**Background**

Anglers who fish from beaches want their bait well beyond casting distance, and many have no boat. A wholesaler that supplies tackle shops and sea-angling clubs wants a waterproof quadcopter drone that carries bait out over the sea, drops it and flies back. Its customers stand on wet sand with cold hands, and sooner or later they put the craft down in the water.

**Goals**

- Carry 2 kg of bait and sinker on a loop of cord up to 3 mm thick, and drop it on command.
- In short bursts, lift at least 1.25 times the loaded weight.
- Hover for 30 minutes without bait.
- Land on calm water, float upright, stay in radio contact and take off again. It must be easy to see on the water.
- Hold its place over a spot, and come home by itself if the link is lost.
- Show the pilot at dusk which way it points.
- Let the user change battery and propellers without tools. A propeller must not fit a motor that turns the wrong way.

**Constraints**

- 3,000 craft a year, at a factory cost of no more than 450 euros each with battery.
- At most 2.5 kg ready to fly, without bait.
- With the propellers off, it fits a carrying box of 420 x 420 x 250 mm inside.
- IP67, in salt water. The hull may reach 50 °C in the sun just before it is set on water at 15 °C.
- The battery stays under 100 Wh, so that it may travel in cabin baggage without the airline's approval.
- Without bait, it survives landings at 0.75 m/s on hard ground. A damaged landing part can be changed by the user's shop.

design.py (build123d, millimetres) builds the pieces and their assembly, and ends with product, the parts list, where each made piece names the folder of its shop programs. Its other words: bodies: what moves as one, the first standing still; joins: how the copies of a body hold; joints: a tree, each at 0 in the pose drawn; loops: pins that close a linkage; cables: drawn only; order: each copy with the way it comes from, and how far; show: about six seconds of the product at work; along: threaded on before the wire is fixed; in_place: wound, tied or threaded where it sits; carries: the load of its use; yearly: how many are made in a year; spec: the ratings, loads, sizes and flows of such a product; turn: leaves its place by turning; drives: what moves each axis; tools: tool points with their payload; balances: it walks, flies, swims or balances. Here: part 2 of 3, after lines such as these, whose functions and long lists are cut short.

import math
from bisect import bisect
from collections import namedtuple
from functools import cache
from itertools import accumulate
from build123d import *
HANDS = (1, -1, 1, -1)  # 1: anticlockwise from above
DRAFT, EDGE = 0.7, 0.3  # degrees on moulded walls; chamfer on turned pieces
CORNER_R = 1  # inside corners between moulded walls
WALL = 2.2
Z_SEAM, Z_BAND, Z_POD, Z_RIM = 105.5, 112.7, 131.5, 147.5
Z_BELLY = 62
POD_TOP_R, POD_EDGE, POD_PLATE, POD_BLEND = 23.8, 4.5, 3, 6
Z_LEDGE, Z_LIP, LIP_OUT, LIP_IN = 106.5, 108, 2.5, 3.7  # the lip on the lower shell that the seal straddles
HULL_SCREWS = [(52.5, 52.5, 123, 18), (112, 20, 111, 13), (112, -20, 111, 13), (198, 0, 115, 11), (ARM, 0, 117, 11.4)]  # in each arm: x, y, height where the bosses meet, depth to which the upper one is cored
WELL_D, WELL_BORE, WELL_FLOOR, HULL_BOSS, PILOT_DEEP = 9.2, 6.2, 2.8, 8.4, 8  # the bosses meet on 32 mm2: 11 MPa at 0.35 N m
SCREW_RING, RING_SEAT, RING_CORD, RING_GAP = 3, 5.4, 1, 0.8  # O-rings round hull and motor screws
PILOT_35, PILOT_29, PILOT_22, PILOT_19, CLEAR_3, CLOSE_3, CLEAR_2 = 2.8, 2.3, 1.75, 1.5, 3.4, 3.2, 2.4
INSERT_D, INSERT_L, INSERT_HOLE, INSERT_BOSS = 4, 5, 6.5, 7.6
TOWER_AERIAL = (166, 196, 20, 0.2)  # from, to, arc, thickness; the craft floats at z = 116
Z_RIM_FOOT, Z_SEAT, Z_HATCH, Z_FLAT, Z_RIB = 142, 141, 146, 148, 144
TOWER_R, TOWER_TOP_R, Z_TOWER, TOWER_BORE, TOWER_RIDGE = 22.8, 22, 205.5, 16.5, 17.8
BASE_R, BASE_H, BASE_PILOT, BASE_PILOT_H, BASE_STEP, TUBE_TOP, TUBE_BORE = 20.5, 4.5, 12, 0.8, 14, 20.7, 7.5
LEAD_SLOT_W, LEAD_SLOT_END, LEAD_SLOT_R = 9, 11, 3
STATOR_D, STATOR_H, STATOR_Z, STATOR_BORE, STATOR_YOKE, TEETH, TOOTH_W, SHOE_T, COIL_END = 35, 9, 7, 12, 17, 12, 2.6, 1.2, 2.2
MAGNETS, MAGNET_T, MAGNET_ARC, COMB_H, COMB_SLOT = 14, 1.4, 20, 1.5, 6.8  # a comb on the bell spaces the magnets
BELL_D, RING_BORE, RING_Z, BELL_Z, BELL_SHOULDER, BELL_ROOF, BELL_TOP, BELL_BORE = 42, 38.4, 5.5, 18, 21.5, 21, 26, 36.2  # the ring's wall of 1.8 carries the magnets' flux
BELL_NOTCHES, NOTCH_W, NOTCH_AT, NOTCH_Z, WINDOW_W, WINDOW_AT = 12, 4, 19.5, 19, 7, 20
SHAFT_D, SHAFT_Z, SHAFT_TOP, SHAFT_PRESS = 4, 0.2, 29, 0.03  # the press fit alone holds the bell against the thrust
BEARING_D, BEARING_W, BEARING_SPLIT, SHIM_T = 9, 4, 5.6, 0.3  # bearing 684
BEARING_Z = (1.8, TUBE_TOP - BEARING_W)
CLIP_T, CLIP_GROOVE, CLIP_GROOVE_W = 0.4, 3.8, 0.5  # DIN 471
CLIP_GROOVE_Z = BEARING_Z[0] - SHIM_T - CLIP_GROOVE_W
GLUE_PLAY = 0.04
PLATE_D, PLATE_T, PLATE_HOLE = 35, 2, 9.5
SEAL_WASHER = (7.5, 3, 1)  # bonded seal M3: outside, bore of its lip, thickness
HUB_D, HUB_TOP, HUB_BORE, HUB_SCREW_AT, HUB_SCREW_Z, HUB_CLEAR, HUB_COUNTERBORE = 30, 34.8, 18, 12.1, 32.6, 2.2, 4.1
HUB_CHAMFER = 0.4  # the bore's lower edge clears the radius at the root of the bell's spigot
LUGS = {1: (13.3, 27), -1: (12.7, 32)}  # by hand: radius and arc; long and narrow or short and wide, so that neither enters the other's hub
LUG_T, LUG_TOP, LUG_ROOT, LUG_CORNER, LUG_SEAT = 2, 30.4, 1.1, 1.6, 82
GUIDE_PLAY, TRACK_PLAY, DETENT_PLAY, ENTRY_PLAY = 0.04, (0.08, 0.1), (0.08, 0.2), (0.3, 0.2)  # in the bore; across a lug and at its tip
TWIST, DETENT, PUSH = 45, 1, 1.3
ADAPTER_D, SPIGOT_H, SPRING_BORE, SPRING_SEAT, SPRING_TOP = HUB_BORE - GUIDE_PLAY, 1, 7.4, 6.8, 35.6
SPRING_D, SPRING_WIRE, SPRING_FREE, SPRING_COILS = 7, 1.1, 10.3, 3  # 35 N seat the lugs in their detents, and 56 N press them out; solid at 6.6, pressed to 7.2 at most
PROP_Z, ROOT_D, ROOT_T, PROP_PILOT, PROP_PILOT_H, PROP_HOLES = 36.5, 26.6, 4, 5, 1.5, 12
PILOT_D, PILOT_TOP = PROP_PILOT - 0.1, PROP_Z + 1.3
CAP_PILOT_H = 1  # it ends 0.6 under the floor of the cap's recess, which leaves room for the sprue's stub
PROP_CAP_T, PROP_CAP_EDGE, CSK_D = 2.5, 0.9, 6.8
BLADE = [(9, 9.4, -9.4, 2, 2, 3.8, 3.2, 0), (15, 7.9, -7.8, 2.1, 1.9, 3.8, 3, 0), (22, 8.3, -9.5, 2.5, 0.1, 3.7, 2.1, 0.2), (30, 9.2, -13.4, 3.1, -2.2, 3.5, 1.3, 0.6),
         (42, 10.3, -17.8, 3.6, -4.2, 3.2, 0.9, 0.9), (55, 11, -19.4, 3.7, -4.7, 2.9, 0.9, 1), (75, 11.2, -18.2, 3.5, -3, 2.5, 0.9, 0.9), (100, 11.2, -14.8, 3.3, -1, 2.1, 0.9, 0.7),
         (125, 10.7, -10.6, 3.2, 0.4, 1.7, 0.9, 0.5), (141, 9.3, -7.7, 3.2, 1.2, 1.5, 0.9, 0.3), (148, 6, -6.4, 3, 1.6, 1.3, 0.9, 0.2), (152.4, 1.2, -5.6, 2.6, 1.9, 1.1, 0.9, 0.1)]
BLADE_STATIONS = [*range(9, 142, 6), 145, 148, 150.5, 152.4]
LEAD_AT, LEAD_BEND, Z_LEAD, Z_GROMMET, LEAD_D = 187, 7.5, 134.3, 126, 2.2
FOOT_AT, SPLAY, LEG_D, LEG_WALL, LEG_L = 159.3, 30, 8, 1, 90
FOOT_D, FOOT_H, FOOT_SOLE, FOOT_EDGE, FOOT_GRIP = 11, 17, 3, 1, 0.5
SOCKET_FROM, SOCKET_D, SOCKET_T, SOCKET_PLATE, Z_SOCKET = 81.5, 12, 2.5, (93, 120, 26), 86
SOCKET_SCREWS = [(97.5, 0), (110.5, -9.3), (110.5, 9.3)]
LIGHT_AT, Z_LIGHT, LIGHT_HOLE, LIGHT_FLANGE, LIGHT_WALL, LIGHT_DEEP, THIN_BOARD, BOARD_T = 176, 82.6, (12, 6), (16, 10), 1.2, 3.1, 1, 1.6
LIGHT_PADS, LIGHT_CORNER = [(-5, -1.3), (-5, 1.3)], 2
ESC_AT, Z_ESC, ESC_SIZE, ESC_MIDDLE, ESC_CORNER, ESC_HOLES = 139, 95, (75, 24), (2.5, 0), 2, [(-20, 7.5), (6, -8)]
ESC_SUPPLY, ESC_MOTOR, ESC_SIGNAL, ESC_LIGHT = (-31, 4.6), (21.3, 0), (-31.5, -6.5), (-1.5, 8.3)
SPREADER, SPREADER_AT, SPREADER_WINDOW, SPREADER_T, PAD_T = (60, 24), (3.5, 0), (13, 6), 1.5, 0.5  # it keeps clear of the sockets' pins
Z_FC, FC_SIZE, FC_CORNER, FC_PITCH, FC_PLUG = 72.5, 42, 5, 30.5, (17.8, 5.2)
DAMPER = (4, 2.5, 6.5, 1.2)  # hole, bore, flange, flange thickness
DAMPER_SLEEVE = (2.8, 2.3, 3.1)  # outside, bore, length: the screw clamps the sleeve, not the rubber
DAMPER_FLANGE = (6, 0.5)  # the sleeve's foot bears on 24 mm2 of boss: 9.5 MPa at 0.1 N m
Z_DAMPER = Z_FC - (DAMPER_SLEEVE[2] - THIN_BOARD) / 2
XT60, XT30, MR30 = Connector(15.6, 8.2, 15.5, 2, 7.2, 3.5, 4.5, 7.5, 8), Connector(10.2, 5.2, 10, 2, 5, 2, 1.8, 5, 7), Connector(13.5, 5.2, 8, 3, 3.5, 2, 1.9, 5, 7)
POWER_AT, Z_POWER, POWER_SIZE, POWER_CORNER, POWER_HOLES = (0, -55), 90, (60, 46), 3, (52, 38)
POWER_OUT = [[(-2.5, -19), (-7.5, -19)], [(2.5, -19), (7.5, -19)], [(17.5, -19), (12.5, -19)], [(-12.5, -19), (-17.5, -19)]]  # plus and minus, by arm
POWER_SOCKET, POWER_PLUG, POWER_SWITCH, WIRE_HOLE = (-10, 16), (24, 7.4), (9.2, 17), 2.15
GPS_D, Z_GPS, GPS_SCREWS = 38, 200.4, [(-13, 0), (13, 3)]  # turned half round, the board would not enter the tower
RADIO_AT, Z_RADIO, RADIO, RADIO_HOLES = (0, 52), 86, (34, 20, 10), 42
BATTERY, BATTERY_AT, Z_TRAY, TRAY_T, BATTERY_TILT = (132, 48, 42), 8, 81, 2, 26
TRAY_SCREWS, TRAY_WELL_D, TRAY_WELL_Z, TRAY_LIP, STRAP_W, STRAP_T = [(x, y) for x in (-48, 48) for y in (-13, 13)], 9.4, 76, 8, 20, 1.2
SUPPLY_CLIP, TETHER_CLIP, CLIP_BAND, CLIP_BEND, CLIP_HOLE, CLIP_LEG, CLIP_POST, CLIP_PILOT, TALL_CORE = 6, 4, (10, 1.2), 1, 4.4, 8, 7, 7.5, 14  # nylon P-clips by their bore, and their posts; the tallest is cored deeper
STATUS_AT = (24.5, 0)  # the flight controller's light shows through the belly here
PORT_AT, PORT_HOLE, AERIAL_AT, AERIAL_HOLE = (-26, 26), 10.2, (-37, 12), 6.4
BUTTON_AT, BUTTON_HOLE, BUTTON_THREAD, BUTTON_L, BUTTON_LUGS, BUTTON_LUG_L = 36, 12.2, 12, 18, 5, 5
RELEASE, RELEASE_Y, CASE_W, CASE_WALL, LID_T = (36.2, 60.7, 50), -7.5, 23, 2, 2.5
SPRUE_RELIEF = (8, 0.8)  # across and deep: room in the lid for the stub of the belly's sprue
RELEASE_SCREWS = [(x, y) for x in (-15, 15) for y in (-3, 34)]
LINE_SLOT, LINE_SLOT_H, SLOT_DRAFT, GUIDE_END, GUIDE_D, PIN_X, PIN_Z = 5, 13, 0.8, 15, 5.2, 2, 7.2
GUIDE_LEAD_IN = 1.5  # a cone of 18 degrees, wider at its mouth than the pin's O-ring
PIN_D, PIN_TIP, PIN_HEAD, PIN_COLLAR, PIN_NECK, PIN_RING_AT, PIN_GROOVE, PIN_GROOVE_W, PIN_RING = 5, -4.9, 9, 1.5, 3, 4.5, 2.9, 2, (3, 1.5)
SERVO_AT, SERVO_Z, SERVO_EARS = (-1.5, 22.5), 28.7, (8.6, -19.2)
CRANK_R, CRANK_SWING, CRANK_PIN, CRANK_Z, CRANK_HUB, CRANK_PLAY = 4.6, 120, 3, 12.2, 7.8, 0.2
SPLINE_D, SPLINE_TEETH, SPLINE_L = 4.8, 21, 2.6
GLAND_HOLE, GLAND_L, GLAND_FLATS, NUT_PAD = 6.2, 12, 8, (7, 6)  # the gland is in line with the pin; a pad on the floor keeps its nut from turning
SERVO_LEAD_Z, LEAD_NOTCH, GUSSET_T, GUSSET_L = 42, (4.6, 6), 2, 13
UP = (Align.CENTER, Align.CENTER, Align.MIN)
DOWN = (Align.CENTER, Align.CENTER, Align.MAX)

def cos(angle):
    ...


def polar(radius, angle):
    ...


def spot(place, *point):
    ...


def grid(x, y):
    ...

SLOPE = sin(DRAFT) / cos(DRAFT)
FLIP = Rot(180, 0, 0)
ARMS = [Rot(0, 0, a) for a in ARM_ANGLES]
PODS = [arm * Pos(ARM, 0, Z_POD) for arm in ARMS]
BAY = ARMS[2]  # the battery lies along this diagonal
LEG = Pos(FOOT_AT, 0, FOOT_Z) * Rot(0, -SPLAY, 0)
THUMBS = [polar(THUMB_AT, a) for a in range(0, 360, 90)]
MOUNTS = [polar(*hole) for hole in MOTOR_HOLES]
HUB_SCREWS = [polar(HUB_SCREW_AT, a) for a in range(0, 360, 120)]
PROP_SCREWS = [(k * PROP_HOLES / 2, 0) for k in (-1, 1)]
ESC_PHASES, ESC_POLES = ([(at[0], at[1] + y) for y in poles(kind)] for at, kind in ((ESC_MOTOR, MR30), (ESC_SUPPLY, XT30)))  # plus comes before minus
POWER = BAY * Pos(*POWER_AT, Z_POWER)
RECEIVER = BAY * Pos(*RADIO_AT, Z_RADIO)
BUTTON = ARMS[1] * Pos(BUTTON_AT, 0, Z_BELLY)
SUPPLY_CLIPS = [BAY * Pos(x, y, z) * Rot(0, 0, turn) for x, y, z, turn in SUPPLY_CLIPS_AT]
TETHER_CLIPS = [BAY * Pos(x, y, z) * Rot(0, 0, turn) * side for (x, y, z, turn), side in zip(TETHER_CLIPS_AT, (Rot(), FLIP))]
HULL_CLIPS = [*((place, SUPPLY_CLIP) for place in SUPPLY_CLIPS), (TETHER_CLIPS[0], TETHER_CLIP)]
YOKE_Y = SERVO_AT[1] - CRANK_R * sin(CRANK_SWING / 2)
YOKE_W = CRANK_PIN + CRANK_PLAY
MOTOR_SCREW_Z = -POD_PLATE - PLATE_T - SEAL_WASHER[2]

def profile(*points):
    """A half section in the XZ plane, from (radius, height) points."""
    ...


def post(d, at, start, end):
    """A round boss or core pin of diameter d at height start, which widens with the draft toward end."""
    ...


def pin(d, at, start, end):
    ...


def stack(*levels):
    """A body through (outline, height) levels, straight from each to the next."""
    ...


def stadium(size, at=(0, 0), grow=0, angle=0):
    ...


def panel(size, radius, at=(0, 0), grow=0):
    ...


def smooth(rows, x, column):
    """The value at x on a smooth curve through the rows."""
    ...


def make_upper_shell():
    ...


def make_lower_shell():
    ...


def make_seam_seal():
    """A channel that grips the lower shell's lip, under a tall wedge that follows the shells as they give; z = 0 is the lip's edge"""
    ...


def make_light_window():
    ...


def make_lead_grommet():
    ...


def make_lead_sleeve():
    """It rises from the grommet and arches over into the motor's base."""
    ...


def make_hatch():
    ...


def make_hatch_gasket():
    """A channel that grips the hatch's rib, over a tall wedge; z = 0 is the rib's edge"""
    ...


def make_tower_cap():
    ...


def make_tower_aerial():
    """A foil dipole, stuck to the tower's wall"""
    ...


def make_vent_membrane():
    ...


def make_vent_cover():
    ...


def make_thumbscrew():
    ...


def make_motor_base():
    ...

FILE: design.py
@cache
def make_stator_core():
    with BuildPart() as core:
        with BuildSketch(Plane.XY.offset(STATOR_Z)):
            Circle(STATOR_D / 2)
            Circle(STATOR_D / 2 - SHOE_T, mode=Mode.SUBTRACT)
            with PolarLocations(STATOR_D / 2, TEETH, 180 / TEETH):
                Rectangle(4, 1.8, mode=Mode.SUBTRACT)
            with PolarLocations(STATOR_D / 4, TEETH):
                Rectangle(STATOR_D / 2 - 1, TOOTH_W)
            Circle(STATOR_YOKE / 2)
            Circle(STATOR_BORE / 2, mode=Mode.SUBTRACT)
        extrude(amount=STATOR_H)
    return core.part


def make_stator_winding():
    """Twelve coils, the links between them, and the joint of the three leads."""
    inner, outer = STATOR_YOKE / 2 + 0.3, STATOR_D / 2 - SHOE_T - 0.5
    with BuildPart() as coil:
        for x, wide in ((inner, 4.2), (outer, 7.4)):
            with BuildSketch(Plane.YZ.offset(x)):
                with Locations((0, STATOR_Z + STATOR_H / 2)):
                    RectangleRounded(wide, STATOR_H + 2 * COIL_END, 1.8)
        loft()
        with Locations((outer, 0, STATOR_Z)):
            Box(STATOR_D, TOOTH_W, STATOR_H, align=UP, mode=Mode.SUBTRACT)
    with BuildPart() as winding:
        with PolarLocations(0, TEETH):
            add(coil.part)
        revolve(profile((inner + 0.3, STATOR_Z - 1.6), (inner + 1.5, STATOR_Z - 1.6), (inner + 1.5, STATOR_Z - 0.5), (inner + 0.3, STATOR_Z - 0.5)), Axis.Z)
        with Locations((-LEAD_SLOT_END - 2.5, 0, Z_LEAD - Z_POD - 1.3)):
            Box(2.4, 7, 4.4, align=UP)
    return winding.part


def make_magnet():
    outer = RING_BORE / 2 - GLUE_PLAY / 2
    with BuildPart() as magnet:
        revolve(profile((outer - MAGNET_T, 0), (outer, 0), (outer, STATOR_H), (outer - MAGNET_T, STATOR_H)), Axis.Z, MAGNET_ARC)
    return magnet.part


def make_magnet_ring():
    inner, outer = RING_BORE / 2, BELL_D / 2
    with BuildPart() as ring:
        revolve(profile((inner, RING_Z), (outer - EDGE, RING_Z), (outer, RING_Z + EDGE), (outer, BELL_Z - EDGE), (outer - EDGE, BELL_Z), (inner + EDGE, BELL_Z), (inner, BELL_Z - EDGE)), Axis.Z)
    return ring.part


def make_bell():
    spigot, low, top = (RING_BORE - GLUE_PLAY) / 2, STATOR_Z + STATOR_H - COMB_H, BELL_TOP + SPIGOT_H
    with BuildPart() as bell:
        revolve(profile((0, BELL_ROOF), (BELL_BORE / 2, BELL_ROOF), (BELL_BORE / 2, low), (spigot - EDGE, low), (spigot, low + EDGE), (spigot, BELL_Z), (BELL_D / 2, BELL_Z), (BELL_D / 2, BELL_SHOULDER),
                        (HUB_D / 2, BELL_TOP), (ADAPTER_D / 2, BELL_TOP), (ADAPTER_D / 2, top - EDGE), (ADAPTER_D / 2 - EDGE, top), (0, top)), Axis.Z)
        with Locations((0, 0, top)):
            Hole((SHAFT_D - SHAFT_PRESS) / 2)
            with Locations(*HUB_SCREWS):
                Hole(1)
        with BuildSketch(Plane.XY.offset(NOTCH_Z)):
            with PolarLocations(NOTCH_AT + 2, BELL_NOTCHES):
                SlotCenterToCenter(4, NOTCH_W)
        extrude(amount=BELL_TOP - NOTCH_Z, mode=Mode.SUBTRACT)
        with BuildSketch(Plane.XY.offset(NOTCH_Z)):
            with PolarLocations(WINDOW_AT + 2, BELL_NOTCHES):
                SlotCenterToCenter(4, WINDOW_W)
        extrude(amount=BELL_ROOF - NOTCH_Z, mode=Mode.SUBTRACT)
        with BuildSketch(Plane.XY.offset(low)):
            with PolarLocations(spigot, MAGNETS, MAGNET_ARC / 2):
                Rectangle(4 * MAGNET_T, COMB_SLOT)
        extrude(amount=COMB_H, mode=Mode.SUBTRACT)
    return bell.part


def make_motor_shaft():
    r, groove = SHAFT_D / 2, CLIP_GROOVE_Z
    with BuildPart() as shaft:
        revolve(profile((0, SHAFT_Z), (r - 0.2, SHAFT_Z), (r, SHAFT_Z + 0.2), (r, groove), (CLIP_GROOVE / 2, groove), (CLIP_GROOVE / 2, groove + CLIP_GROOVE_W), (r, groove + CLIP_GROOVE_W),
                        (r, SHAFT_TOP - 0.5), (r - 0.3, SHAFT_TOP), (0, SHAFT_TOP)), Axis.Z)
    return shaft.part


def make_backing_plate():
    with BuildPart() as plate:
        with BuildSketch():
            Circle(PLATE_D / 2)
            Circle(PLATE_HOLE / 2, mode=Mode.SUBTRACT)
            with Locations(*MOUNTS):
                Circle(CLOSE_3 / 2, mode=Mode.SUBTRACT)
        extrude(amount=PLATE_T)
    return plate.part


def lugged(core, hand, play=(0, 0), first=0, last=0):
    """A round core with the three lugs of that hand, each swept from the first angle to the last; with play, the room for them."""
    radius, arc = LUGS[hand]
    half, radius = arc / 2 + math.degrees(play[0] / (radius + core / 2)), radius + play[1]
    with BuildSketch() as shape:
        Circle(core / 2)
        for a in range(0, 360, 120):
            with BuildLine():
                tip = CenterArc((0, 0), radius, a + first - half, last - first + 2 * half)
                Polyline(tip @ 1, (0, 0), tip @ 0)
            make_face()
        for at, size in ((radius, LUG_CORNER), (core / 2, LUG_ROOT)):
            fillet([v for v in shape.vertices() if abs(math.hypot(v.X, v.Y) - at) < 1e-3 and abs(v.Y) > 1e-3], size)
    return shape.face()


def hub_pockets(hand):
    """Track, detent and entry of the bayonet, each with the height that it reaches from below. The detent fits the lug, and takes drive and brake torque on its flanks."""
    levels = ((TRACK_PLAY, 0, TWIST, LUG_TOP - DETENT), (DETENT_PLAY, 0, 0, LUG_TOP), (ENTRY_PLAY, TWIST, TWIST, HUB_TOP))
    return [(lugged(HUB_BORE, hand, play, first - LUG_SEAT, last - LUG_SEAT), top) for play, first, last, top in levels]


def bayonet_hub(hand):
    """With the tracks running anticlockwise."""
    with BuildPart() as hub:
        with Locations((0, 0, BELL_TOP)):
            Cylinder(HUB_D / 2, HUB_TOP - BELL_TOP, align=UP)
        chamfer(hub.edges().filter_by(GeomType.CIRCLE), EDGE)
        for shape, top in hub_pockets(hand):
            extrude(shape.moved(Pos(0, 0, BELL_TOP)), top - BELL_TOP, dir=(0, 0, 1), mode=Mode.SUBTRACT)
        with Locations((0, 0, BELL_TOP)):
            Cone(HUB_BORE / 2 + HUB_CHAMFER, HUB_BORE / 2, HUB_CHAMFER, align=UP, mode=Mode.SUBTRACT)
        with Locations((0, 0, HUB_TOP)):
            Cone(HUB_BORE / 2, HUB_BORE / 2 + EDGE, EDGE, align=DOWN, mode=Mode.SUBTRACT)
            with Locations(*HUB_SCREWS):
                CounterBoreHole(HUB_CLEAR / 2, HUB_COUNTERBORE / 2, HUB_TOP - HUB_SCREW_Z)
    return hub.part


def make_hub_ccw():
    return bayonet_hub(1)


def make_hub_cw():
    with BuildPart() as hub:
        mirror(bayonet_hub(-1), Plane.XZ)
    return hub.part


def prop_adapter(hand):
    low = LUG_TOP - LUG_T
    with BuildPart() as adapter:
        revolve(profile((0, low), (ADAPTER_D / 2, low), (ADAPTER_D / 2, PROP_Z), (PILOT_D / 2, PROP_Z), (PILOT_D / 2, PILOT_TOP - EDGE), (PILOT_D / 2 - EDGE, PILOT_TOP), (0, PILOT_TOP)), Axis.Z)
        extrude(lugged(ADAPTER_D, hand).moved(Pos(0, 0, low)), LUG_T, dir=(0, 0, 1))
        add([pin(SPRING_BORE, (0, 0), low, SPRING_TOP - SPRING_WIRE), pin(SPRING_SEAT, (0, 0), low, SPRING_TOP)], mode=Mode.SUBTRACT)  # the seat grips the spring's end coil
        with Locations((0, 0, PROP_Z)):
            with Locations(*PROP_SCREWS):
                Hole(1.5)
    return adapter.part


def make_adapter_ccw():
    return prop_adapter(1)


def make_adapter_cw():
    return prop_adapter(-1)


def make_bayonet_spring():
    return tube(SPRING_D, SPRING_D - 2 * SPRING_WIRE, SPRING_TOP - BELL_TOP - SPIGOT_H)


def blade_line(r, hand, side):
    """Points across the blade at radius r, from the leading edge: side 1 is the back, -1 the face, 0 the mean line."""
    lead, trail, z_lead, z_trail, thick, edge, camber = (smooth(BLADE, r, k) for k in range(1, 8))
    lead, trail, points = lead - edge / 2, trail + edge / 2, []
    for t in (0, 0.05, 0.15, 0.3, 0.5, 0.75, 1):
        half = edge / 2 + (thick - edge) * 1.3 * math.sqrt(t) * (1 - t)
        points.append(Vector(r, hand * (lead + (trail - lead) * t), z_lead + (z_trail - z_lead) * t + 4 * camber * t * (1 - t) + side * half))
    return points


def propeller(hand):
    sections = []
    for r in BLADE_STATIONS:
        back, face = blade_line(r, hand, 1), blade_line(r, hand, -1)
        curves = [Edge.make_spline(p, parameters=[0, 0.08, 0.19, 0.33, 0.52, 0.76, 1]) for p in (back, face)]
        nose, tail = (Edge.make_three_point_arc(a, (a + b) / 2 + Vector(0, hand * (a.Z - b.Z) / 2, 0), b) for a, b in ((back[0], face[0]), (face[-1], back[-1])))
        sections.append(Wire([curves[0], tail, curves[1], nose]))
    with BuildPart() as prop:
        Cylinder(ROOT_D / 2, ROOT_T, align=UP)
        Cylinder(PILOT_D / 2, ROOT_T + CAP_PILOT_H, align=UP)
        with PolarLocations(0, 2):
            add(Solid.make_loft(sections))
        Cylinder(PROP_PILOT / 2, PROP_PILOT_H, align=UP, mode=Mode.SUBTRACT)
        with Locations(*PROP_SCREWS):
            Cylinder(CLOSE_3 / 2, ROOT_T, align=UP, mode=Mode.SUBTRACT)
    return prop.part


def make_propeller_ccw():
    return propeller(1)


def make_propeller_cw():
    return propeller(-1)


def make_prop_cap():
    with BuildPart() as cap:
        Cylinder(ROOT_D / 2, PROP_CAP_T, align=UP)
        chamfer(cap.edges().group_by(Axis.Z)[-1], PROP_CAP_EDGE)
        Cylinder(PROP_PILOT / 2, PROP_PILOT_H + 0.1, align=UP, mode=Mode.SUBTRACT)
        with Locations((0, 0, PROP_CAP_T)):
            with Locations(*PROP_SCREWS):
                CounterSinkHole(CLOSE_3 / 2, CSK_D / 2, counter_sink_angle=90)
    return cap.part


# ---------------------------------------------------------------- legs

def make_leg():
    return tube(LEG_D, LEG_D - 2 * LEG_WALL, LEG_L)


def make_foot():
    with BuildPart() as foot:
        Cylinder(FOOT_D / 2, FOOT_H, align=UP)
        fillet(foot.edges().group_by(Axis.Z)[0], FOOT_EDGE)
        fillet(foot.edges().group_by(Axis.Z)[-1], 0.6)
        with Locations((0, 0, FOOT_H)):
            Hole((LEG_D - FOOT_GRIP) / 2, FOOT_H - FOOT_SOLE)
    return foot.part


def socket_seat():
    """The face that the socket turns to the hull, in the socket's coordinates; its x is the arm's."""
    return Plane((LEG * Pos(0, 0, SOCKET_FROM)).inverse() * Pos(0, 0, Z_SOCKET))


def socket_blank():
    inner, outer, wide = SOCKET_PLATE
    seat, deep = socket_seat(), FOOT_SOLE + LEG_L - SOCKET_FROM
    with BuildPart() as socket:
        add(post(SOCKET_D, (0, 0), 0, 25))
        split(bisect_by=seat, keep=Keep.BOTTOM)
        extrude(seat * panel((outer - inner, wide), 3, ((inner + outer) / 2, 0)), SOCKET_T / cos(SPLAY), dir=(0, 0, -1))
        revolve(profile((0, 0), (LEG_D / 2 + 0.5, 0), (LEG_D / 2 + 0.15, 0.5), (LEG_D / 2 + 0.03, deep), (LEG_D / 2 - 1, deep), (LEG_D / 2 - 1.15, 25), (0, 25)), Axis.Z, mode=Mode.SUBTRACT)
    return socket.part


def make_leg_socket():
    with BuildPart() as socket:
        add(socket_blank())
        with Locations(socket_seat()):
            with Locations(*SOCKET_SCREWS):
                Hole(CLEAR_3 / 2, SOCKET_T + 1)
    return socket.part


# ---------------------------------------------------------------- battery bay and boards

def tray_plan():
    near, far, half = BATTERY_AT + BATTERY[0] / 2 + 4, BATTERY_AT - BATTERY[0] / 2 - 2.4, BATTERY[1] / 2 + 2.4
    side = [(near, 12), (54, half - 6), (44, half), (BATTERY_AT + 20, half), (BATTERY_AT + 15, half + 3), (BATTERY_AT - 15, half + 3), (BATTERY_AT - 20, half), (-40, half), (far, 16)]
    with BuildSketch() as plan:
        Polygon(*side, *[(x, -y) for x, y in side[::-1]], align=None)
        fillet(plan.vertices(), 2)
        with Locations((BATTERY_AT, -BATTERY[1] / 2 - 1), (BATTERY_AT, BATTERY[1] / 2 + 1)):
            RectangleRounded(STRAP_W + 2, 2, 0.5, mode=Mode.SUBTRACT)
        with Locations((-22, 0), (30, 0)):
            RectangleRounded(22, 26, 5, mode=Mode.SUBTRACT)
    return plan.sketch, near, far, half


def make_battery_tray():
    plan, near, far, half = tray_plan()
    low = TRAY_WELL_Z - Z_TRAY
    with BuildPart() as tray:
        extrude(plan, TRAY_T)
        with BuildSketch(Plane.XY.offset(TRAY_T)):
            with Locations(*[(x, k * (half - 1.1)) for x in (-25, 35) for k in (-1, 1)]):
                Rectangle(16, 2)
        extrude(amount=TRAY_LIP, taper=1)
        with BuildSketch(Plane.XY.offset(TRAY_T)):
            with Locations((near - 1.1, 0), (far + 1.1, 0)):
                Rectangle(2, 18)
        extrude(amount=3, taper=1)
        add([post(TRAY_WELL_D, at, low, 0) for at in TRAY_SCREWS])
        with Locations(*[(*at, TRAY_T) for at in TRAY_SCREWS]):
            Hole(CLOSE_3 / 2)
        add([post(WELL_BORE, at, low + TRAY_T, TRAY_T) for at in TRAY_SCREWS], mode=Mode.SUBTRACT)
    return tray.part


def make_battery():
    with BuildPart() as pack:
        Box(*BATTERY, align=UP)
        fillet(pack.edges().filter_by(Axis.X), 4)
    return pack.part


def make_strap():
    with BuildPart() as strap:
        for grow, mode in ((STRAP_T, Mode.ADD), (0, Mode.SUBTRACT)):
            with BuildSketch(Plane.YZ) as loop:
                with Locations((0, (BATTERY[2] + TRAY_T) / 2)):
                    Rectangle(BATTERY[1] + 2 * grow, BATTERY[2] + TRAY_T + 2 * grow)
                fillet(loop.vertices().group_by(Axis.Y)[-1], 4 + grow)
            extrude(amount=STRAP_W / 2, both=True, mode=mode)
    return strap.part


def plate(size, radius, thick, holes=(), d=CLEAR_2, at=(0, 0)):
    with BuildPart() as flat:
        with BuildSketch():
            with Locations(at):
                RectangleRounded(*size, radius)
            if holes:
                with Locations(*holes):
                    Circle(d / 2, mode=Mode.SUBTRACT)
        extrude(amount=thick)
    return flat.part


def make_speed_controller():
    with BuildPart() as board:
        add(plate(ESC_SIZE, ESC_CORNER, BOARD_T, ESC_HOLES, at=ESC_MIDDLE))
        for places, kind in ((ESC_PHASES, MR30), (ESC_POLES, XT30)):
            with Locations(*[(*at, BOARD_T) for at in places]):
                Hole(kind.hole / 2)
    return board.part


def spreader_layer(thick):
    with BuildPart() as layer:
        with BuildSketch():
            add(panel(SPREADER, ESC_CORNER, SPREADER_AT))
            add(stadium(SPREADER_WINDOW, ESC_MOTOR, angle=90), mode=Mode.SUBTRACT)
            with Locations(*ESC_HOLES):
                Circle(CLEAR_2 / 2, mode=Mode.SUBTRACT)
        extrude(amount=thick)
    return layer.part


def make_heat_spreader():
    return spreader_layer(SPREADER_T)


def make_thermal_pad():
    return spreader_layer(PAD_T)


def make_power_board():
    with BuildPart() as board:
        add(plate(POWER_SIZE, POWER_CORNER, BOARD_T, grid(*POWER_HOLES)))
        with Locations(*[(*at, BOARD_T) for pair in POWER_OUT for at in pair]):
            Hole(WIRE_HOLE / 2)
        with Locations((*POWER_SOCKET, BOARD_T)):
            with GridLocations(XT60.pitch, 0, XT60.poles, 1):
                Hole(XT60.hole / 2)
    return board.part


def make_flight_controller():
    return plate((FC_SIZE, FC_SIZE), FC_CORNER, THIN_BOARD, grid(FC_PITCH, FC_PITCH), DAMPER[0])


def make_light_board():
    return plate(LIGHT_FLANGE, LIGHT_CORNER, THIN_BOARD)


def make_satellite_board():
    with BuildPart() as board:
        Cylinder(GPS_D / 2, BOARD_T, align=UP)
        with Locations(*GPS_SCREWS):
            Hole(CLEAR_2 / 2)
    return board.part


def make_receiver():
    with BuildPart() as radio:
        add(plate((RADIO_HOLES + 7, 8), 3, 1.5, [(k * RADIO_HOLES / 2, 0) for k in (-1, 1)]))
        extrude(panel(RADIO, 2), RADIO[2])
        with Locations((8, -4, RADIO[2])):
            Cylinder(2, 1, align=UP)  # pairing button
    return radio.part


def housing(kind, grow=0):
    """The outline of an XT or MR connector, keyed by two cut corners."""
    with BuildSketch() as shape:
        Rectangle(kind.long + 2 * grow, kind.wide + 2 * grow)
        chamfer(shape.vertices().group_by(Axis.X)[-1], 0.3 * kind.wide + 0.6 * grow)
    return shape.face()


def board_socket(kind):
    """Its pins are soldered through the board."""
    with BuildPart() as socket:
        extrude(housing(kind), kind.high)
        extrude(housing(kind, -0.9).moved(Pos(0, 0, kind.high)), -kind.deep, mode=Mode.SUBTRACT)
        with GridLocations(kind.pitch, 0, kind.poles, 1):
            Cylinder(kind.contact / 2, kind.high - 1, align=UP)
            Cylinder(kind.hole / 2 - 0.1, 3, align=DOWN)
    return socket.part


def cable_plug(kind):
    """z = 0 is the socket's mouth."""
    with BuildPart() as plug:
        extrude(housing(kind), kind.plug)
        extrude(housing(kind, -0.95), 0.2 - kind.deep)
        with GridLocations(kind.pitch, 0, kind.poles, 1):
            Cylinder(kind.contact / 2, kind.deep - 0.2, align=DOWN, mode=Mode.SUBTRACT)
    return plug.part


def make_aerial():
    """A sleeved aerial with a sealed M6 bulkhead; z = 0 bears on the hull."""
    with BuildPart() as aerial:
        revolve(profile((0, -7), (3, -7), (3, 0), (5, 0), (5, 3), (3.2, 6), (2.6, 36), (1.6, 38), (0, 38)), Axis.Z)
    return aerial.part


def make_push_button():
    """A sealed 12 mm push button with two solder lugs; z = 0 bears on the hull"""
    with BuildPart() as button:
        revolve(profile((0, -1.8), (4.3, -1.8), (4.5, -1.5), (6.2, -1.5), (7, -0.7), (7, 0), (6, 0), (6, BUTTON_THREAD), (5, BUTTON_THREAD), (5, BUTTON_L), (0, BUTTON_L)), Axis.Z)
        with Locations(*[(0, k * BUTTON_LUGS / 2, BUTTON_L) for k in (-1, 1)]):
            Box(2.2, 0.5, BUTTON_LUG_L, align=UP)
    return button.part


def make_port():
    """An M8 panel socket; z = 0 is its flange's seat."""
    with BuildPart() as port:
        revolve(profile((0, -15), (2.6, -15), (2.6, -12), (5, -12), (5, 0), (6.5, 0), (6.5, 2.6), (6.1, 3), (4, 3), (4, -4), (0, -4)), Axis.Z)
    return port.part


def make_port_plug():
    with BuildPart() as plug:
        revolve(profile((0, -3.5), (4, -3.5), (4, 3), (5, 3), (5, 11), (4.5, 11.5), (4.5, 22), (2.8, 29), (0, 29)), Axis.Z)
    return plug.part


# ---------------------------------------------------------------- bait release; z = 0 is its underside

CASE_H = RELEASE[2] - LID_T


def case_plan(z, inset=0):
    return panel((CASE_W, RELEASE[1]), 4, (0, RELEASE_Y + RELEASE[1] / 2), -inset - (CASE_H - z) * SLOPE)


def slot_block(grow, ahead=0):
    """The line's slot; with grow and ahead, the walls round it."""
    wide = LINE_SLOT + 2 * grow + ahead
    with BuildPart() as block:
        with BuildSketch(Plane.YZ) as section:
            with Locations((-ahead / 2, -1)):
                Trapezoid(wide + 0.4, LINE_SLOT_H + grow + 1, 90 - SLOT_DRAFT, align=(Align.CENTER, Align.MIN))
            fillet(section.vertices().group_by(Axis.Y)[-1], CORNER_R + grow)
        extrude(amount=CASE_W, both=True)
    return block.part


@cache
def case_body():
    with BuildPart() as body:
        add(stack((case_plan(0), 0), (case_plan(CASE_H), CASE_H)))
        fillet(body.edges().group_by(Axis.Z)[0], CORNER_R + CASE_WALL)
        add(slot_block(0), mode=Mode.SUBTRACT)
    return body.part

@cache
def case_room():
    with BuildPart() as room:
        add(stack((case_plan(CASE_WALL, CASE_WALL), CASE_WALL), (case_plan(CASE_H, CASE_WALL), CASE_H)))
        add(slot_block(CASE_WALL, LINE_SLOT), mode=Mode.SUBTRACT)
        fillet(room.edges().filter_by_position(Axis.Z, 0, LINE_SLOT_H + CASE_WALL + 0.1), CORNER_R)
        with BuildSketch(Plane.XZ):
            with Locations((PIN_X, PIN_Z)):
                Circle(GUIDE_D / 2 + CASE_WALL)
            Polygon(*[(PIN_X + x, z) for x, z in ((-GUIDE_D / 2 - CASE_WALL - 0.2, 0), (GUIDE_D / 2 + CASE_WALL + 0.2, 0), (GUIDE_D / 2 + CASE_WALL, PIN_Z), (-GUIDE_D / 2 - CASE_WALL, PIN_Z))], align=None)
        extrude(amount=-GUIDE_END, mode=Mode.SUBTRACT)
        with Locations((PIN_X, RELEASE_Y + RELEASE[1] - NUT_PAD[1] / 2, 0)):
            Box(*NUT_PAD, PIN_Z - GLAND_FLATS / 2 - 0.1, align=UP, mode=Mode.SUBTRACT)
    return room.part


def case_holes():
    """The pin's guide from the front; from the rear, the gland's hole and the guide's lead-in."""
    throat, place = GUIDE_END - GUIDE_LEAD_IN, Pos(PIN_X, 0, PIN_Z) * Rot(-90, 0, 0)
    rear = Solid.revolve(profile((0, throat), (GUIDE_D / 2, throat), (GLAND_HOLE / 2, GUIDE_END), (GLAND_HOLE / 2, 80), (0, 80)), 360, Axis.Z)
    return pin(GUIDE_D, (0, 0), -25, throat).moved(place), rear.moved(place)


def make_gland():
    """z = 0 bears on the case."""
    with BuildPart() as gland:
        revolve(profile((0, -6), (3, -6), (3, 0), (3.8, 0), (3.8, GLAND_L - 2), (2.6, GLAND_L), (0, GLAND_L)), Axis.Z)
        for z, high in ((0, 2.5), (4.5, 4.5)):
            with BuildSketch(Plane.XY.offset(z)):
                RegularPolygon(GLAND_FLATS / 2, 6, major_radius=False)
            extrude(amount=high)
        Cylinder(1.5, 3 * GLAND_L, mode=Mode.SUBTRACT)
    return gland.part


def make_release_case():
    with BuildPart() as case:
        add(case_body())
        add([case_room(), *case_holes()], mode=Mode.SUBTRACT)
    return case.part


def lead_notch(length):
    """The way for the servo's lead past the root of the front post, widening toward +x."""
    x, y = SERVO_AT[0] - 4, SERVO_AT[1] - SERVO_EARS[0] + 1
    ends = [Plane.YZ.offset(x + run) * panel(LEAD_NOTCH, 1, (y, SERVO_LEAD_Z), run * SLOPE) for run in (0, length)]
    return Solid.make_loft([end.outer_wire() for end in ends])


def sprue_relief():
    return post(SPRUE_RELIEF[0], (0, 0), RELEASE[2] - SPRUE_RELIEF[1], RELEASE[2])


def make_release_lid():
    ears = [(SERVO_AT[0], SERVO_AT[1] - x) for x in SERVO_EARS]
    x, y = ears[0]
    with BuildPart() as lid:
        extrude(panel(RELEASE, 4, (0, RELEASE_Y + RELEASE[1] / 2)).moved(Pos(0, 0, CASE_H)), LID_T)
        extrude(case_plan(CASE_H, CASE_WALL + 0.1).moved(Pos(0, 0, CASE_H)), -2)
        extrude(case_plan(CASE_H, CASE_WALL + 1.3).moved(Pos(0, 0, CASE_H)), -2, mode=Mode.SUBTRACT)
        add([post(4.2, at, SERVO_Z, CASE_H) for at in ears])
        add(stack(*[(panel((wide, run), 0.5, (x, y - run / 2)), z) for wide, run, z in ((GUSSET_T - 0.4, 2.6, SERVO_Z + 2.5), (GUSSET_T, GUSSET_L, CASE_H))]))
        add([lead_notch(8), sprue_relief()], mode=Mode.SUBTRACT)
        add([pin(PILOT_19, at, SERVO_Z, SERVO_Z + 7) for at in ears] + [pin(CLEAR_3, at, CASE_H, RELEASE[2]) for at in RELEASE_SCREWS], mode=Mode.SUBTRACT)
    return lid.part


def pin_profile():
    """Radius and distance along the release pin, from its tip."""
    r, head, ring, yoke = PIN_D / 2, PIN_HEAD / 2, PIN_RING_AT - PIN_GROOVE_W / 2, YOKE_Y - YOKE_W / 2
    return [(r - 0.6, PIN_TIP), (r, PIN_TIP + 0.6), (r, ring), (PIN_GROOVE / 2, ring), (PIN_GROOVE / 2, ring + PIN_GROOVE_W), (r, ring + PIN_GROOVE_W), (r, yoke - PIN_COLLAR), (head, yoke - PIN_COLLAR),
            (head, yoke), (PIN_NECK / 2, yoke), (PIN_NECK / 2, yoke + YOKE_W), (head, yoke + YOKE_W), (head, yoke + YOKE_W + PIN_COLLAR)]


def make_release_pin():
    points = pin_profile()
    with BuildPart() as bolt:
        revolve(profile((0, points[0][1]), *points, (0, points[-1][1])), Axis.Z)
    return bolt.part


def spline(z):
    """The servo's 4.8 mm, 21-tooth spline."""
    with BuildSketch(Plane.XY.offset(z)) as teeth:
        Polygon(*[polar(SPLINE_D / 2 - 0.25 * (k % 2), 180 * k / SPLINE_TEETH) for k in range(2 * SPLINE_TEETH)], align=None)
    return teeth.sketch


def make_crank():
    """z = 0 faces the pin."""
    with BuildPart() as crank:
        Cone(CRANK_HUB / 2, CRANK_HUB / 2 - 0.1, 5.3, align=UP)
        extrude(stadium((CRANK_R + 4.6, 4.6), (CRANK_R / 2, 0)), 2.2)
        add(post(CRANK_PIN - 0.08, (CRANK_R, 0), -3.2, 0))
        Cylinder(2.15, 1.7, align=UP, mode=Mode.SUBTRACT)
        Hole(1.1)
        extrude(spline(5.3), SPLINE_L, dir=(0, 0, -1), mode=Mode.SUBTRACT)
    return crank.part


def make_servo_case():
    """Micro servo; z = 0 is the underside of its ears, and z its output."""
    middle = sum(SERVO_EARS) / 2
    with BuildPart() as case:
        extrude(panel((22.8, 12.2), 0.6, (middle, 0)).moved(Pos(0, 0, -15.9)), 22.7)
        extrude(panel((32.3, 12), 1, (middle, 0)), 2.5)
        Cylinder(5.8, 10.8, align=UP)
        with Locations((-6.6, 0)):
            Cylinder(2.8, 10.8, align=UP)
        with Locations(*[(x, 0, 2.5) for x in SERVO_EARS]):
            Hole(1, 2.5)
        with Locations((0, 0, 10.8)):
            Hole(2.45, 2)
    return case.part


def make_servo_output():
    with BuildPart() as output:
        with Locations((0, 0, 8.8)):
            Cylinder(SPLINE_D / 2, 5 - SPLINE_L - 0.2, align=UP)
        extrude(spline(13.8), SPLINE_L + 0.2, dir=(0, 0, -1))
        with Locations((0, 0, 13.8)):
            Hole(1, 4)
    return output.part


# ---------------------------------------------------------------- standard parts

def tube(outer, inner, length):
    with BuildPart() as ring:
        Cylinder(outer / 2, length, align=UP)
        Cylinder(inner / 2, length, align=UP, mode=Mode.SUBTRACT)
    return ring.part


def headed(d, length, head, key, crossed=False, point=0.12):
    """A screw from the half section of its head, with a hexagon socket or a cross recess."""
    top = head[-1][1]
    with BuildPart() as screw:
        revolve(profile((0, -length), (max(d / 2 - point * d, 0.1 * d), -length), (d / 2, point * d - length), *head, (0, top)), Axis.Z)
        with BuildSketch(Plane.XY.offset(top)):
            if crossed:
                Rectangle(key, 0.22 * key)
                Rectangle(0.22 * key, key)
            else:
                RegularPolygon(key / 2, 6, major_radius=False)
        extrude(amount=-0.4 * d, mode=Mode.SUBTRACT)
    return screw.part


def tapping_screw(d, length):
    return headed(d, length, [(d / 2, 0), (0.95 * d, 0), (0.95 * d, 0.48 * d), (0.62 * d, 0.83 * d)], d, True, 0.8)


def button_screw(length):  # ISO 7380 M3
    return headed(3, length, [(1.5, 0), (2.85, 0), (2.85, 0.3), (2.3, 1.05), (1.3, 1.65)], 2)


def make_prop_screw():  # ISO 10642 M3 x 12
    return headed(3, 12, [(1.5, -1.86), (3.36, 0)], 2)


def make_hub_screw():  # ISO 4762 M2 x 10
    return headed(2, 10, [(1, 0), (1.9, 0), (1.9, 1.8), (1.75, 2)], 1.5)


def make_crank_screw():  # ISO 7045 M2 x 4
    return headed(2, 4, [(1, 0), (2, 0), (2, 0.7), (1.2, 1.6)], 2, True)


def make_insert():
    with BuildPart() as insert:
        Cylinder(INSERT_D / 2, INSERT_L, align=DOWN)
        Hole(1.5)
    return insert.part


def o_ring(bore, cord=RING_CORD):
    with BuildPart() as ring:
        Torus((bore + cord) / 2, cord / 2)
    return ring.part


def thin_nut(d, flats, high):
    with BuildPart() as nut:
        with BuildSketch():
            RegularPolygon(flats / 2, 6, major_radius=False)
            Circle(d / 2, mode=Mode.SUBTRACT)
        extrude(amount=high)
    return nut.part


def grommet(size, wall):
    hole, bore, flange, lip = size
    with BuildPart() as ring:
        revolve(profile((bore / 2, -lip), (flange / 2, -lip), (flange / 2, 0), (hole / 2, 0), (hole / 2, wall), (flange / 2, wall), (flange / 2, wall + lip), (bore / 2, wall + lip)), Axis.Z)
    return ring.part


def make_damper_sleeve():
    """z = 0 is the top of its flange."""
    (outside, bore, length), (flange, thick) = DAMPER_SLEEVE, DAMPER_FLANGE
    with BuildPart() as sleeve:
        revolve(profile((bore / 2, -thick), (flange / 2, -thick), (flange / 2, 0), (outside / 2, 0), (outside / 2, length), (bore / 2, length)), Axis.Z)
    return sleeve.part


def p_clip(bore):
    """A nylon P-clip, screwed shut; the cable runs along y."""
    wide, thick = CLIP_BAND
    loop, bend, upper, end = (bore + thick) / 2, CLIP_BEND + thick / 2, 1.5 * thick + 0.2, bore / 2 + CLIP_LEG + wide / 2
    fall = math.degrees(math.asin((loop + thick / 2 - upper - bend) / (loop + bend)))
    with BuildPart() as clip:
        with BuildLine(Plane.XZ):
            Line((end, thick / 2), (0, thick / 2))
            CenterArc((0, loop + thick / 2), loop, -90, -270 - fall)
            knee = CenterArc(((loop + bend) * cos(fall), upper + bend), bend, 180 - fall, 90 + fall)
            Line(knee @ 1, (end, upper))
        with BuildSketch(Plane.YZ.offset(end)):
            with Locations((0, thick / 2)):
                Rectangle(wide, thick)
        sweep()
        with Locations((bore / 2 + CLIP_LEG, 0)):
            Cylinder(CLIP_HOLE / 2, wide, mode=Mode.SUBTRACT)
        fillet(clip.edges().filter_by(Axis.Z).group_by(Axis.X)[-1], 0.4 * wide)
    return clip.part


def make_bearing_outer():
    with BuildPart() as ring:
        add(tube(BEARING_D, BEARING_SPLIT + 0.2, BEARING_W))
        with Locations((0, 0, 0), (0, 0, BEARING_W)):
            Cylinder(BEARING_D / 2 - 0.7, 0.6, mode=Mode.SUBTRACT)
    return ring.part


def make_circlip():
    inner = CLIP_GROOVE / 2
    with BuildPart() as clip:
        with BuildSketch():
            with Locations((0, 0.2)):
                Circle(inner + 0.7)
            Rectangle(4.2, 5, align=(Align.CENTER, Align.MAX))
            Circle(inner + 2.2, mode=Mode.INTERSECT)
            Circle(inner, mode=Mode.SUBTRACT)
            Rectangle(0.8, 6, align=(Align.CENTER, Align.MAX), mode=Mode.SUBTRACT)
            with Locations((-1.25, -2.8), (1.25, -2.8)):
                Circle(0.5, mode=Mode.SUBTRACT)
        extrude(amount=CLIP_T)
    return clip.part


# ---------------------------------------------------------------- places

ROTORS = [pod * Rot(0, 0, 90) for pod in PODS]  # the blades stand square to the arms
BELLS = [rotor * Rot(0, 0, hand * LUG_SEAT) for rotor, hand in zip(ROTORS, HANDS)]
ESCS = [arm * Pos(ESC_AT, 0, Z_ESC + SPREADER_T + PAD_T) for arm in ARMS]
LIGHTS = [arm * Pos(LIGHT_AT, 0, Z_LIGHT + LIGHT_WALL + THIN_BOARD) * FLIP for arm in ARMS]
PACK = BAY * Pos(BATTERY_AT, 0, Z_TRAY + TRAY_T)
SOCKET = POWER * Pos(*POWER_SOCKET, BOARD_T)
MOTOR_SOCKETS, SUPPLY_SOCKETS = ([esc * Pos(*at, BOARD_T) * Rot(0, 0, 90) for esc in ESCS] for at in (ESC_MOTOR, ESC_SUPPLY))
CASE = Pos(0, 0, Z_BELLY - RELEASE[2])
SERVO = CASE * Plane((*SERVO_AT, SERVO_Z), x_dir=(0, -1, 0), z_dir=(0, 0, -1)).location
CRANK = CASE * Pos(*SERVO_AT, CRANK_Z) * Rot(0, 0, -CRANK_SWING / 2)
ALONG_Y = Rot(-90, 0, 0)
BOLT = CASE * Pos(PIN_X, 0, PIN_Z) * ALONG_Y
PORT, AERIAL = Pos(*PORT_AT, Z_BELLY) * FLIP, Pos(*AERIAL_AT, Z_BELLY) * FLIP
CASE_REAR = RELEASE_Y + RELEASE[1] - (CASE_H - PIN_Z) * SLOPE
GLAND = CASE * Pos(PIN_X, CASE_REAR, PIN_Z) * Rot(-90 - DRAFT, 0, 0)

if __name__ == "__main__":
    base, core, winding, magnet, ring, bell, shaft = make_motor_base(), make_stator_core(), make_stator_winding(), make_magnet(), make_magnet_ring(), make_bell(), make_motor_shaft()
    outer, inner, shim, circlip = make_bearing_outer(), tube(BEARING_SPLIT, SHAFT_D, BEARING_W), tube(BEARING_SPLIT + 0.4, SHAFT_D + 0.05, SHIM_T), make_circlip()
    hub_ccw, hub_cw, prop_ccw, prop_cw = make_hub_ccw(), make_hub_cw(), make_propeller_ccw(), make_propeller_cw()
    adapter_ccw, adapter_cw, spring, prop_cap, backing = make_adapter_ccw(), make_adapter_cw(), make_bayonet_spring(), make_prop_cap(), make_backing_plate()
    lead_grommet, sleeve, window, light = make_lead_grommet(), make_lead_sleeve(), make_light_window(), make_light_board()
    leg, foot, socket, thumbscrew = make_leg(), make_foot(), make_leg_socket(), make_thumbscrew()
    esc, spreader, pad, damper = make_speed_controller(), make_heat_spreader(), make_thermal_pad(), grommet(DAMPER, THIN_BOARD)
    insert, button, motor_screw, prop_screw, hub_screw = make_insert(), button_screw(8), button_screw(10), make_prop_screw(), make_hub_screw()
    large, long, short, tiny = tapping_screw(2.9, 9.5), tapping_screw(2.2, 9.5), tapping_screw(2.2, 6.5), tapping_screw(1.9, 6.5)
    screw_ring, seal_washer, damper_sleeve = o_ring(SCREW_RING), tube(*SEAL_WASHER), make_damper_sleeve()
    supply_clip, tether_clip, clip_fixing = p_clip(SUPPLY_CLIP), p_clip(TETHER_CLIP), tapping_screw(3.5, 9.5)
    motor_socket, motor_plug, supply_socket, supply_plug = board_socket(MR30), cable_plug(MR30), board_socket(XT30), cable_plug(XT30)
    assembly = Compound(children=[
        Location() * make_lower_shell(),  # Lower shell-1
        Location() * make_upper_shell(),  # Upper shell-1
        BAY * Pos(0, 0, Z_LIP) * make_seam_seal(),  # Seam seal-1
        *[arm * Pos(x, y, z - WELL_FLOOR) * FLIP * large for arm in ARMS for x, y, z, _ in HULL_SCREWS],  # Hull screw
        *[arm * Pos(x, y, z - RING_GAP / 2) * screw_ring for arm in ARMS for x, y, z, _ in HULL_SCREWS],  # Hull screw seal
        *[Pos(*at, Z_HATCH) * insert for at in THUMBS],  # Hatch insert
        *[arm * Pos(*at, Z_SOCKET) * FLIP * insert for arm in ARMS for at in SOCKET_SCREWS],  # Leg insert
        *[Pos(*at, Z_BELLY) * FLIP * insert for at in RELEASE_SCREWS],  # Belly insert
        Location() * make_hatch(),  # Hatch-1
        Pos(0, 0, Z_RIB) * make_hatch_gasket(),  # Hatch gasket-1
        Pos(0, 0, Z_TOWER) * make_tower_cap(),  # Tower cap-1
        BAY * make_vent_membrane(),  # Vent membrane-1
        BAY * make_vent_cover(),  # Vent cover-1
        *[Pos(*at, Z_FLAT) * thumbscrew for at in THUMBS],  # Thumbscrew
        Pos(0, 0, Z_GPS) * make_satellite_board(),  # Satellite board-1
        *[Pos(*at, Z_GPS) * FLIP * short for at in GPS_SCREWS],  # Satellite screw
        ARMS[3] * Rot(0, 0, -TOWER_AERIAL[2] / 2) * make_tower_aerial(),  # Tower aerial-1
        *[pod * base for pod in PODS],  # Motor base
        *[pod * core for pod in PODS],  # Stator core
        *[pod * winding for pod in PODS],  # Stator winding
        *[pod * Pos(0, 0, z) * outer for pod in PODS for z in BEARING_Z],  # Bearing outer ring
        *[pod * Pos(0, 0, z) * inner for pod in PODS for z in BEARING_Z],  # Bearing inner ring
        *[pod * Pos(0, 0, z) * shim for pod in PODS for z in (BEARING_Z[0] - SHIM_T, TUBE_TOP)],  # Shim
        *[pod * Pos(0, 0, BEARING_Z[0] - SHIM_T - CLIP_T) * circlip for pod in PODS],  # Circlip
        *[pod * shaft for pod in PODS],  # Motor shaft
        *[place * bell for place in BELLS],  # Bell
        *[place * ring for place in BELLS],  # Magnet ring
        *[place * Rot(0, 0, 360 * k / MAGNETS) * Pos(0, 0, STATOR_Z) * magnet for place in BELLS for k in range(MAGNETS)],  # Magnet
        *[pod * Pos(0, 0, -POD_PLATE - PLATE_T) * backing for pod in PODS],  # Backing plate
        *[pod * Pos(*at, MOTOR_SCREW_Z) * FLIP * motor_screw for pod in PODS for at in MOUNTS],  # Motor screw
        *[pod * Pos(*at, MOTOR_SCREW_Z) * seal_washer for pod in PODS for at in MOUNTS],  # Motor screw washer
        *[pod * Pos(*at, RING_GAP / 2 - POD_PLATE) * screw_ring for pod in PODS for at in MOUNTS],  # Motor screw seal
        *[arm * Pos(LEAD_AT, 0, Z_GROMMET) * Rot(0, 0, 90) * lead_grommet for arm in ARMS],  # Lead grommet
        *[arm * Pos(LEAD_AT, 0, Z_GROMMET) * sleeve for arm in ARMS],  # Lead sleeve
        *[place * hub_ccw for place in BELLS[::2]],  # Hub CCW
        *[place * hub_cw for place in BELLS[1::2]],  # Hub CW
        *[place * Pos(*at, HUB_SCREW_Z) * hub_screw for place in BELLS for at in HUB_SCREWS],  # Hub screw
        *[rotor * Pos(0, 0, BELL_TOP + SPIGOT_H) * spring for rotor in ROTORS],  # Bayonet spring
        *[rotor * adapter_ccw for rotor in ROTORS[::2]],  # Propeller adapter CCW
        *[rotor * adapter_cw for rotor in ROTORS[1::2]],  # Propeller adapter CW
        *[rotor * Pos(0, 0, PROP_Z) * prop_ccw for rotor in ROTORS[::2]],  # Propeller CCW
        *[rotor * Pos(0, 0, PROP_Z) * prop_cw for rotor in ROTORS[1::2]],  # Propeller CW
        *[rotor * Pos(0, 0, PROP_Z + ROOT_T) * prop_cap for rotor in ROTORS],  # Propeller cap
        *[rotor * Pos(*at, PROP_Z + ROOT_T + PROP_CAP_T - 0.04) * prop_screw for rotor in ROTORS for at in PROP_SCREWS],  # Propeller screw
        *[arm * LEG * Pos(0, 0, SOCKET_FROM) * socket for arm in ARMS],  # Leg socket
        *[arm * LEG * Pos(0, 0, FOOT_SOLE) * leg for arm in ARMS],  # Leg
        *[arm * LEG * foot for arm in ARMS],  # Foot
        *[arm * Pos(*at, Z_SOCKET - SOCKET_T) * FLIP * button for arm in ARMS for at in SOCKET_SCREWS],  # Leg screw
        *[arm * Pos(LIGHT_AT, 0, Z_LIGHT) * window for arm in ARMS],  # Light window
        Pos(*STATUS_AT, Z_BELLY + WALL) * Rot(0, 0, 90) * window,  # Light window-5
        *[place * light for place in LIGHTS[:2]],  # Red light board
        *[place * light for place in LIGHTS[2:]],  # Green light board
        *[arm * Pos(ESC_AT, 0, Z_ESC) * spreader for arm in ARMS],  # Heat spreader
        *[place * Pos(0, 0, -PAD_T) * pad for place in ESCS],  # Thermal pad
        *[place * esc for place in ESCS],  # Speed controller
        *[place * motor_socket for place in MOTOR_SOCKETS],  # Motor socket
        *[place * Pos(0, 0, MR30.high) * motor_plug for place in MOTOR_SOCKETS],  # Motor plug
        *[place * supply_socket for place in SUPPLY_SOCKETS],  # Supply socket
        *[place * Pos(0, 0, XT30.high) * supply_plug for place in SUPPLY_SOCKETS],  # Supply plug
        *[place * Pos(*at, BOARD_T) * long for place in ESCS for at in ESC_HOLES],  # Controller screw
        Pos(0, 0, Z_FC) * make_flight_controller(),  # Flight controller-1
        *[Pos(*at, Z_FC) * damper for at in grid(FC_PITCH, FC_PITCH)],  # Damper
        *[Pos(*at, Z_DAMPER) * damper_sleeve for at in grid(FC_PITCH, FC_PITCH)],  # Damper sleeve
        *[Pos(*at, Z_DAMPER + DAMPER_SLEEVE[2]) * long for at in grid(FC_PITCH, FC_PITCH)],  # Damper screw
        POWER * make_power_board(),  # Power board-1
        *[POWER * Pos(*at, BOARD_T) * short for at in grid(*POWER_HOLES)],  # Power board screw
        SOCKET * board_socket(XT60),  # Battery socket-1
        SOCKET * Pos(0, 0, XT60.high) * cable_plug(XT60),  # Battery plug-1
        *[place * supply_clip for place in SUPPLY_CLIPS],  # Supply clip
        *[place * tether_clip for place in TETHER_CLIPS],  # Hatch lead clip
        *[place * Pos(bore / 2 + CLIP_LEG, 0, 2 * CLIP_BAND[1] + 0.2) * clip_fixing for place, bore in [*HULL_CLIPS, (TETHER_CLIPS[1], TETHER_CLIP)]],  # Clip screw
        RECEIVER * make_receiver(),  # Receiver-1
        *[RECEIVER * Pos(k * RADIO_HOLES / 2, 0, 1.5) * short for k in (-1, 1)],  # Receiver screw
        AERIAL * make_aerial(),  # Aerial-1
        Pos(*AERIAL_AT, Z_BELLY + WALL) * thin_nut(6, 10, 3.2),  # Aerial nut-1
        BUTTON * make_push_button(),  # Power button-1
        BUTTON * Pos(0, 0, WALL) * Rot(0, 0, 90) * thin_nut(12, 14, 2),  # Button nut-1
        PORT * make_port(),  # Belly socket-1
        Pos(*PORT_AT, Z_BELLY + WALL) * thin_nut(10, 12, 2.5),  # Belly socket nut-1
        PORT * make_port_plug(),  # Release plug-1
        BAY * Pos(0, 0, Z_TRAY) * make_battery_tray(),  # Battery tray-1
        *[BAY * Pos(*at, TRAY_WELL_Z + TRAY_T) * large for at in TRAY_SCREWS],  # Tray screw
        PACK * make_battery(),  # Battery-1
        PACK * Pos(0, 0, -TRAY_T) * make_strap(),  # Battery strap-1
        CASE * make_release_case(),  # Release case-1
        CASE * make_release_lid(),  # Release lid-1
        *[CASE * Pos(*at, CASE_H) * FLIP * button for at in RELEASE_SCREWS],  # Release screw
        GLAND * make_gland(),  # Release gland-1
        GLAND * Pos(0, 0, -CASE_WALL) * FLIP * thin_nut(6, GLAND_FLATS, 2.5),  # Release gland nut-1
        SERVO * make_servo_case(),  # Servo case-1
        SERVO * Rot(0, 0, CRANK_SWING / 2 - 90) * make_servo_output(),  # Servo output-1
        *[SERVO * Pos(x, 0, 2.5) * tiny for x in SERVO_EARS],  # Servo screw
        CRANK * make_crank(),  # Crank-1
        CRANK * Pos(0, 0, 1.7) * FLIP * make_crank_screw(),  # Crank screw-1
        BOLT * make_release_pin(),  # Release pin-1
        BOLT * Pos(0, 0, PIN_RING_AT) * o_ring(*PIN_RING),  # Pin seal-1
    ])


def copies(name, arm=None, each=1):
    """The names of a piece's copies on one arm, or on all four."""
    return [f"{name}-{k + 1}" for k in (range(4 * each) if arm is None else range(arm * each, (arm + 1) * each))]


def one(name, arm):
    return f"{name}-{arm + 1}"


def handed(name, arm):
    return f"{name} {'CCW' if HANDS[arm] > 0 else 'CW'}-{arm // 2 + 1}"


def light_board(arm):
    return f"{'Red' if arm < 2 else 'Green'} light board-{arm % 2 + 1}"


def way(place, *direction):
    return tuple(Vector(spot(place, *direction)) - place.position)


def put(names, source=(0, 0, 1), travel=30):
    return {"put": [names] if isinstance(names, str) else names, "from": source, "travel": travel}


def lead(d, finish, place, points, start, end):
    """A cable on the hull through points given in the frame place, which leaves along start and arrives along end."""
    spots = [Vector(*p[:3]) for p in points]
    ways = [start, *(p[3] if len(p) > 3 else (b - a).normalized() + (c - b).normalized() for p, a, b, c in zip(points[1:], spots, spots[1:], spots[2:])), end]
    return {"d": d, "finish": finish, "through": [["hull", spot(place, *p), way(place, *Vector(w).normalized())] for p, w in zip(spots, ways)]}


def beside(points, offset):
    """The same run, so far to its left in plan."""
    spots = [Vector(*p[:3]) for p in points]
    ways = [Vector(p[3]) if len(p) > 3 else b - a for p, a, b in zip(points, [spots[0], *spots], [*spots[1:], spots[-1]])]
    return [(*(at + Vector(-w.Y, w.X).normalized() * offset), *p[3:]) for at, w, p in zip(spots, ways, points)]


def clipped(place, bore, sense):
    """The two ends of a clip's bore in the bay's frame, for a cable that runs along the clip's y or against it."""
    frame, (wide, thick) = BAY.inverse() * place, CLIP_BAND
    return [(*spot(frame, 0, k * sense * wide / 2, bore / 2 + thick), way(frame, 0, sense, 0)) for k in (-1, 1)]


ROTOR_NAMES = ("front right", "front left", "rear left", "rear right")
ABOVE, BELOW, OUT, IN = (0, 0, 1), (0, 0, -1), (1, 0, 0), (-1, 0, 0)
ESC_TOP, POWER_TOP, FC_TOP = Z_ESC + SPREADER_T + PAD_T + BOARD_T, Z_POWER + BOARD_T, Z_FC + THIN_BOARD + 1.5
# Runs of the supply pairs in the bay's frame, between the power board and each arm; clips hold the three that pass the battery out of its swing
SUPPLY_RUNS = [[(-17, -64, 106), (-40, -42, 104), *clipped(SUPPLY_CLIPS[0], SUPPLY_CLIP, -1), (-80, -23, 107), (-88, -11, 118)], [(5, -78, 112)],
               [(26, -65, 106), (42, -42, 104), *clipped(SUPPLY_CLIPS[1], SUPPLY_CLIP, 1), (80, -30, 104), (95, -25, 107), (104, -17, 118)],
               [(-23, -66, 112), (-46, -40, 114), (-66, -22, 111), (-70, 0, 108), (-67, 19, 104), *clipped(SUPPLY_CLIPS[2], SUPPLY_CLIP, -1), (-36, 55, 106), (-14, 80, 116)]]
# The hatch's two leads, side by side from clip to clip. Their slack lies over the receiver, and lets the hatch lie on the rear right arm, out of the battery's way
TETHER = [*clipped(TETHER_CLIPS[0], TETHER_CLIP, -1), (-13, 34, 94), (2, 36, 104), (22, 36, 109), (32, 46, 113), (22, 57, 117), (0, 58, 120), (-20, 54, 123), (-29, 43, 126), (-21, 33, 128), (-10, 38, 131),
          (-5.5, 45, 139), *clipped(TETHER_CLIPS[1], TETHER_CLIP, 1)]


def supply_pair(arm):
    """Soldered through the power board on the bench, and plugged into the controller from above; past the battery's nose it comes from the side."""
    frame, top = BAY.inverse() * ARMS[arm], ESC_TOP + XT30.high + XT30.plug
    heading, bends = ((0, 1, 0), (9, 12.5)) if ARMS[arm] is BAY else (OUT, (9, 9))
    ends = [[(*spot(frame, ESC_AT + x - bend * heading[0], y - bend * heading[1], top + bend), way(frame, *heading)), spot(frame, ESC_AT + x, y, top)] for (x, y), bend in zip(ESC_POLES, bends)]
    holes = [(POWER_AT[0] + x, POWER_AT[1] + y, POWER_TOP) for x, y in POWER_OUT[arm]]
    runs = [beside(SUPPLY_RUNS[arm], k) if len(SUPPLY_RUNS[arm]) > 1 else [(x + k, y, z) for x, y, z in SUPPLY_RUNS[arm]] for k in (-1.5, 1.5)]
    runs = [[*run[:-1], tuple(Vector(run[-1]) + (0, 0, bend - bends[0]))] for run, bend in zip(runs, bends)]  # there, minus crosses over plus
    return [lead(3, colour, BAY, [hole, *run, *end], ABOVE, BELOW) for colour, hole, run, end in zip(("red rubber", "black rubber"), holes, runs, ends)]
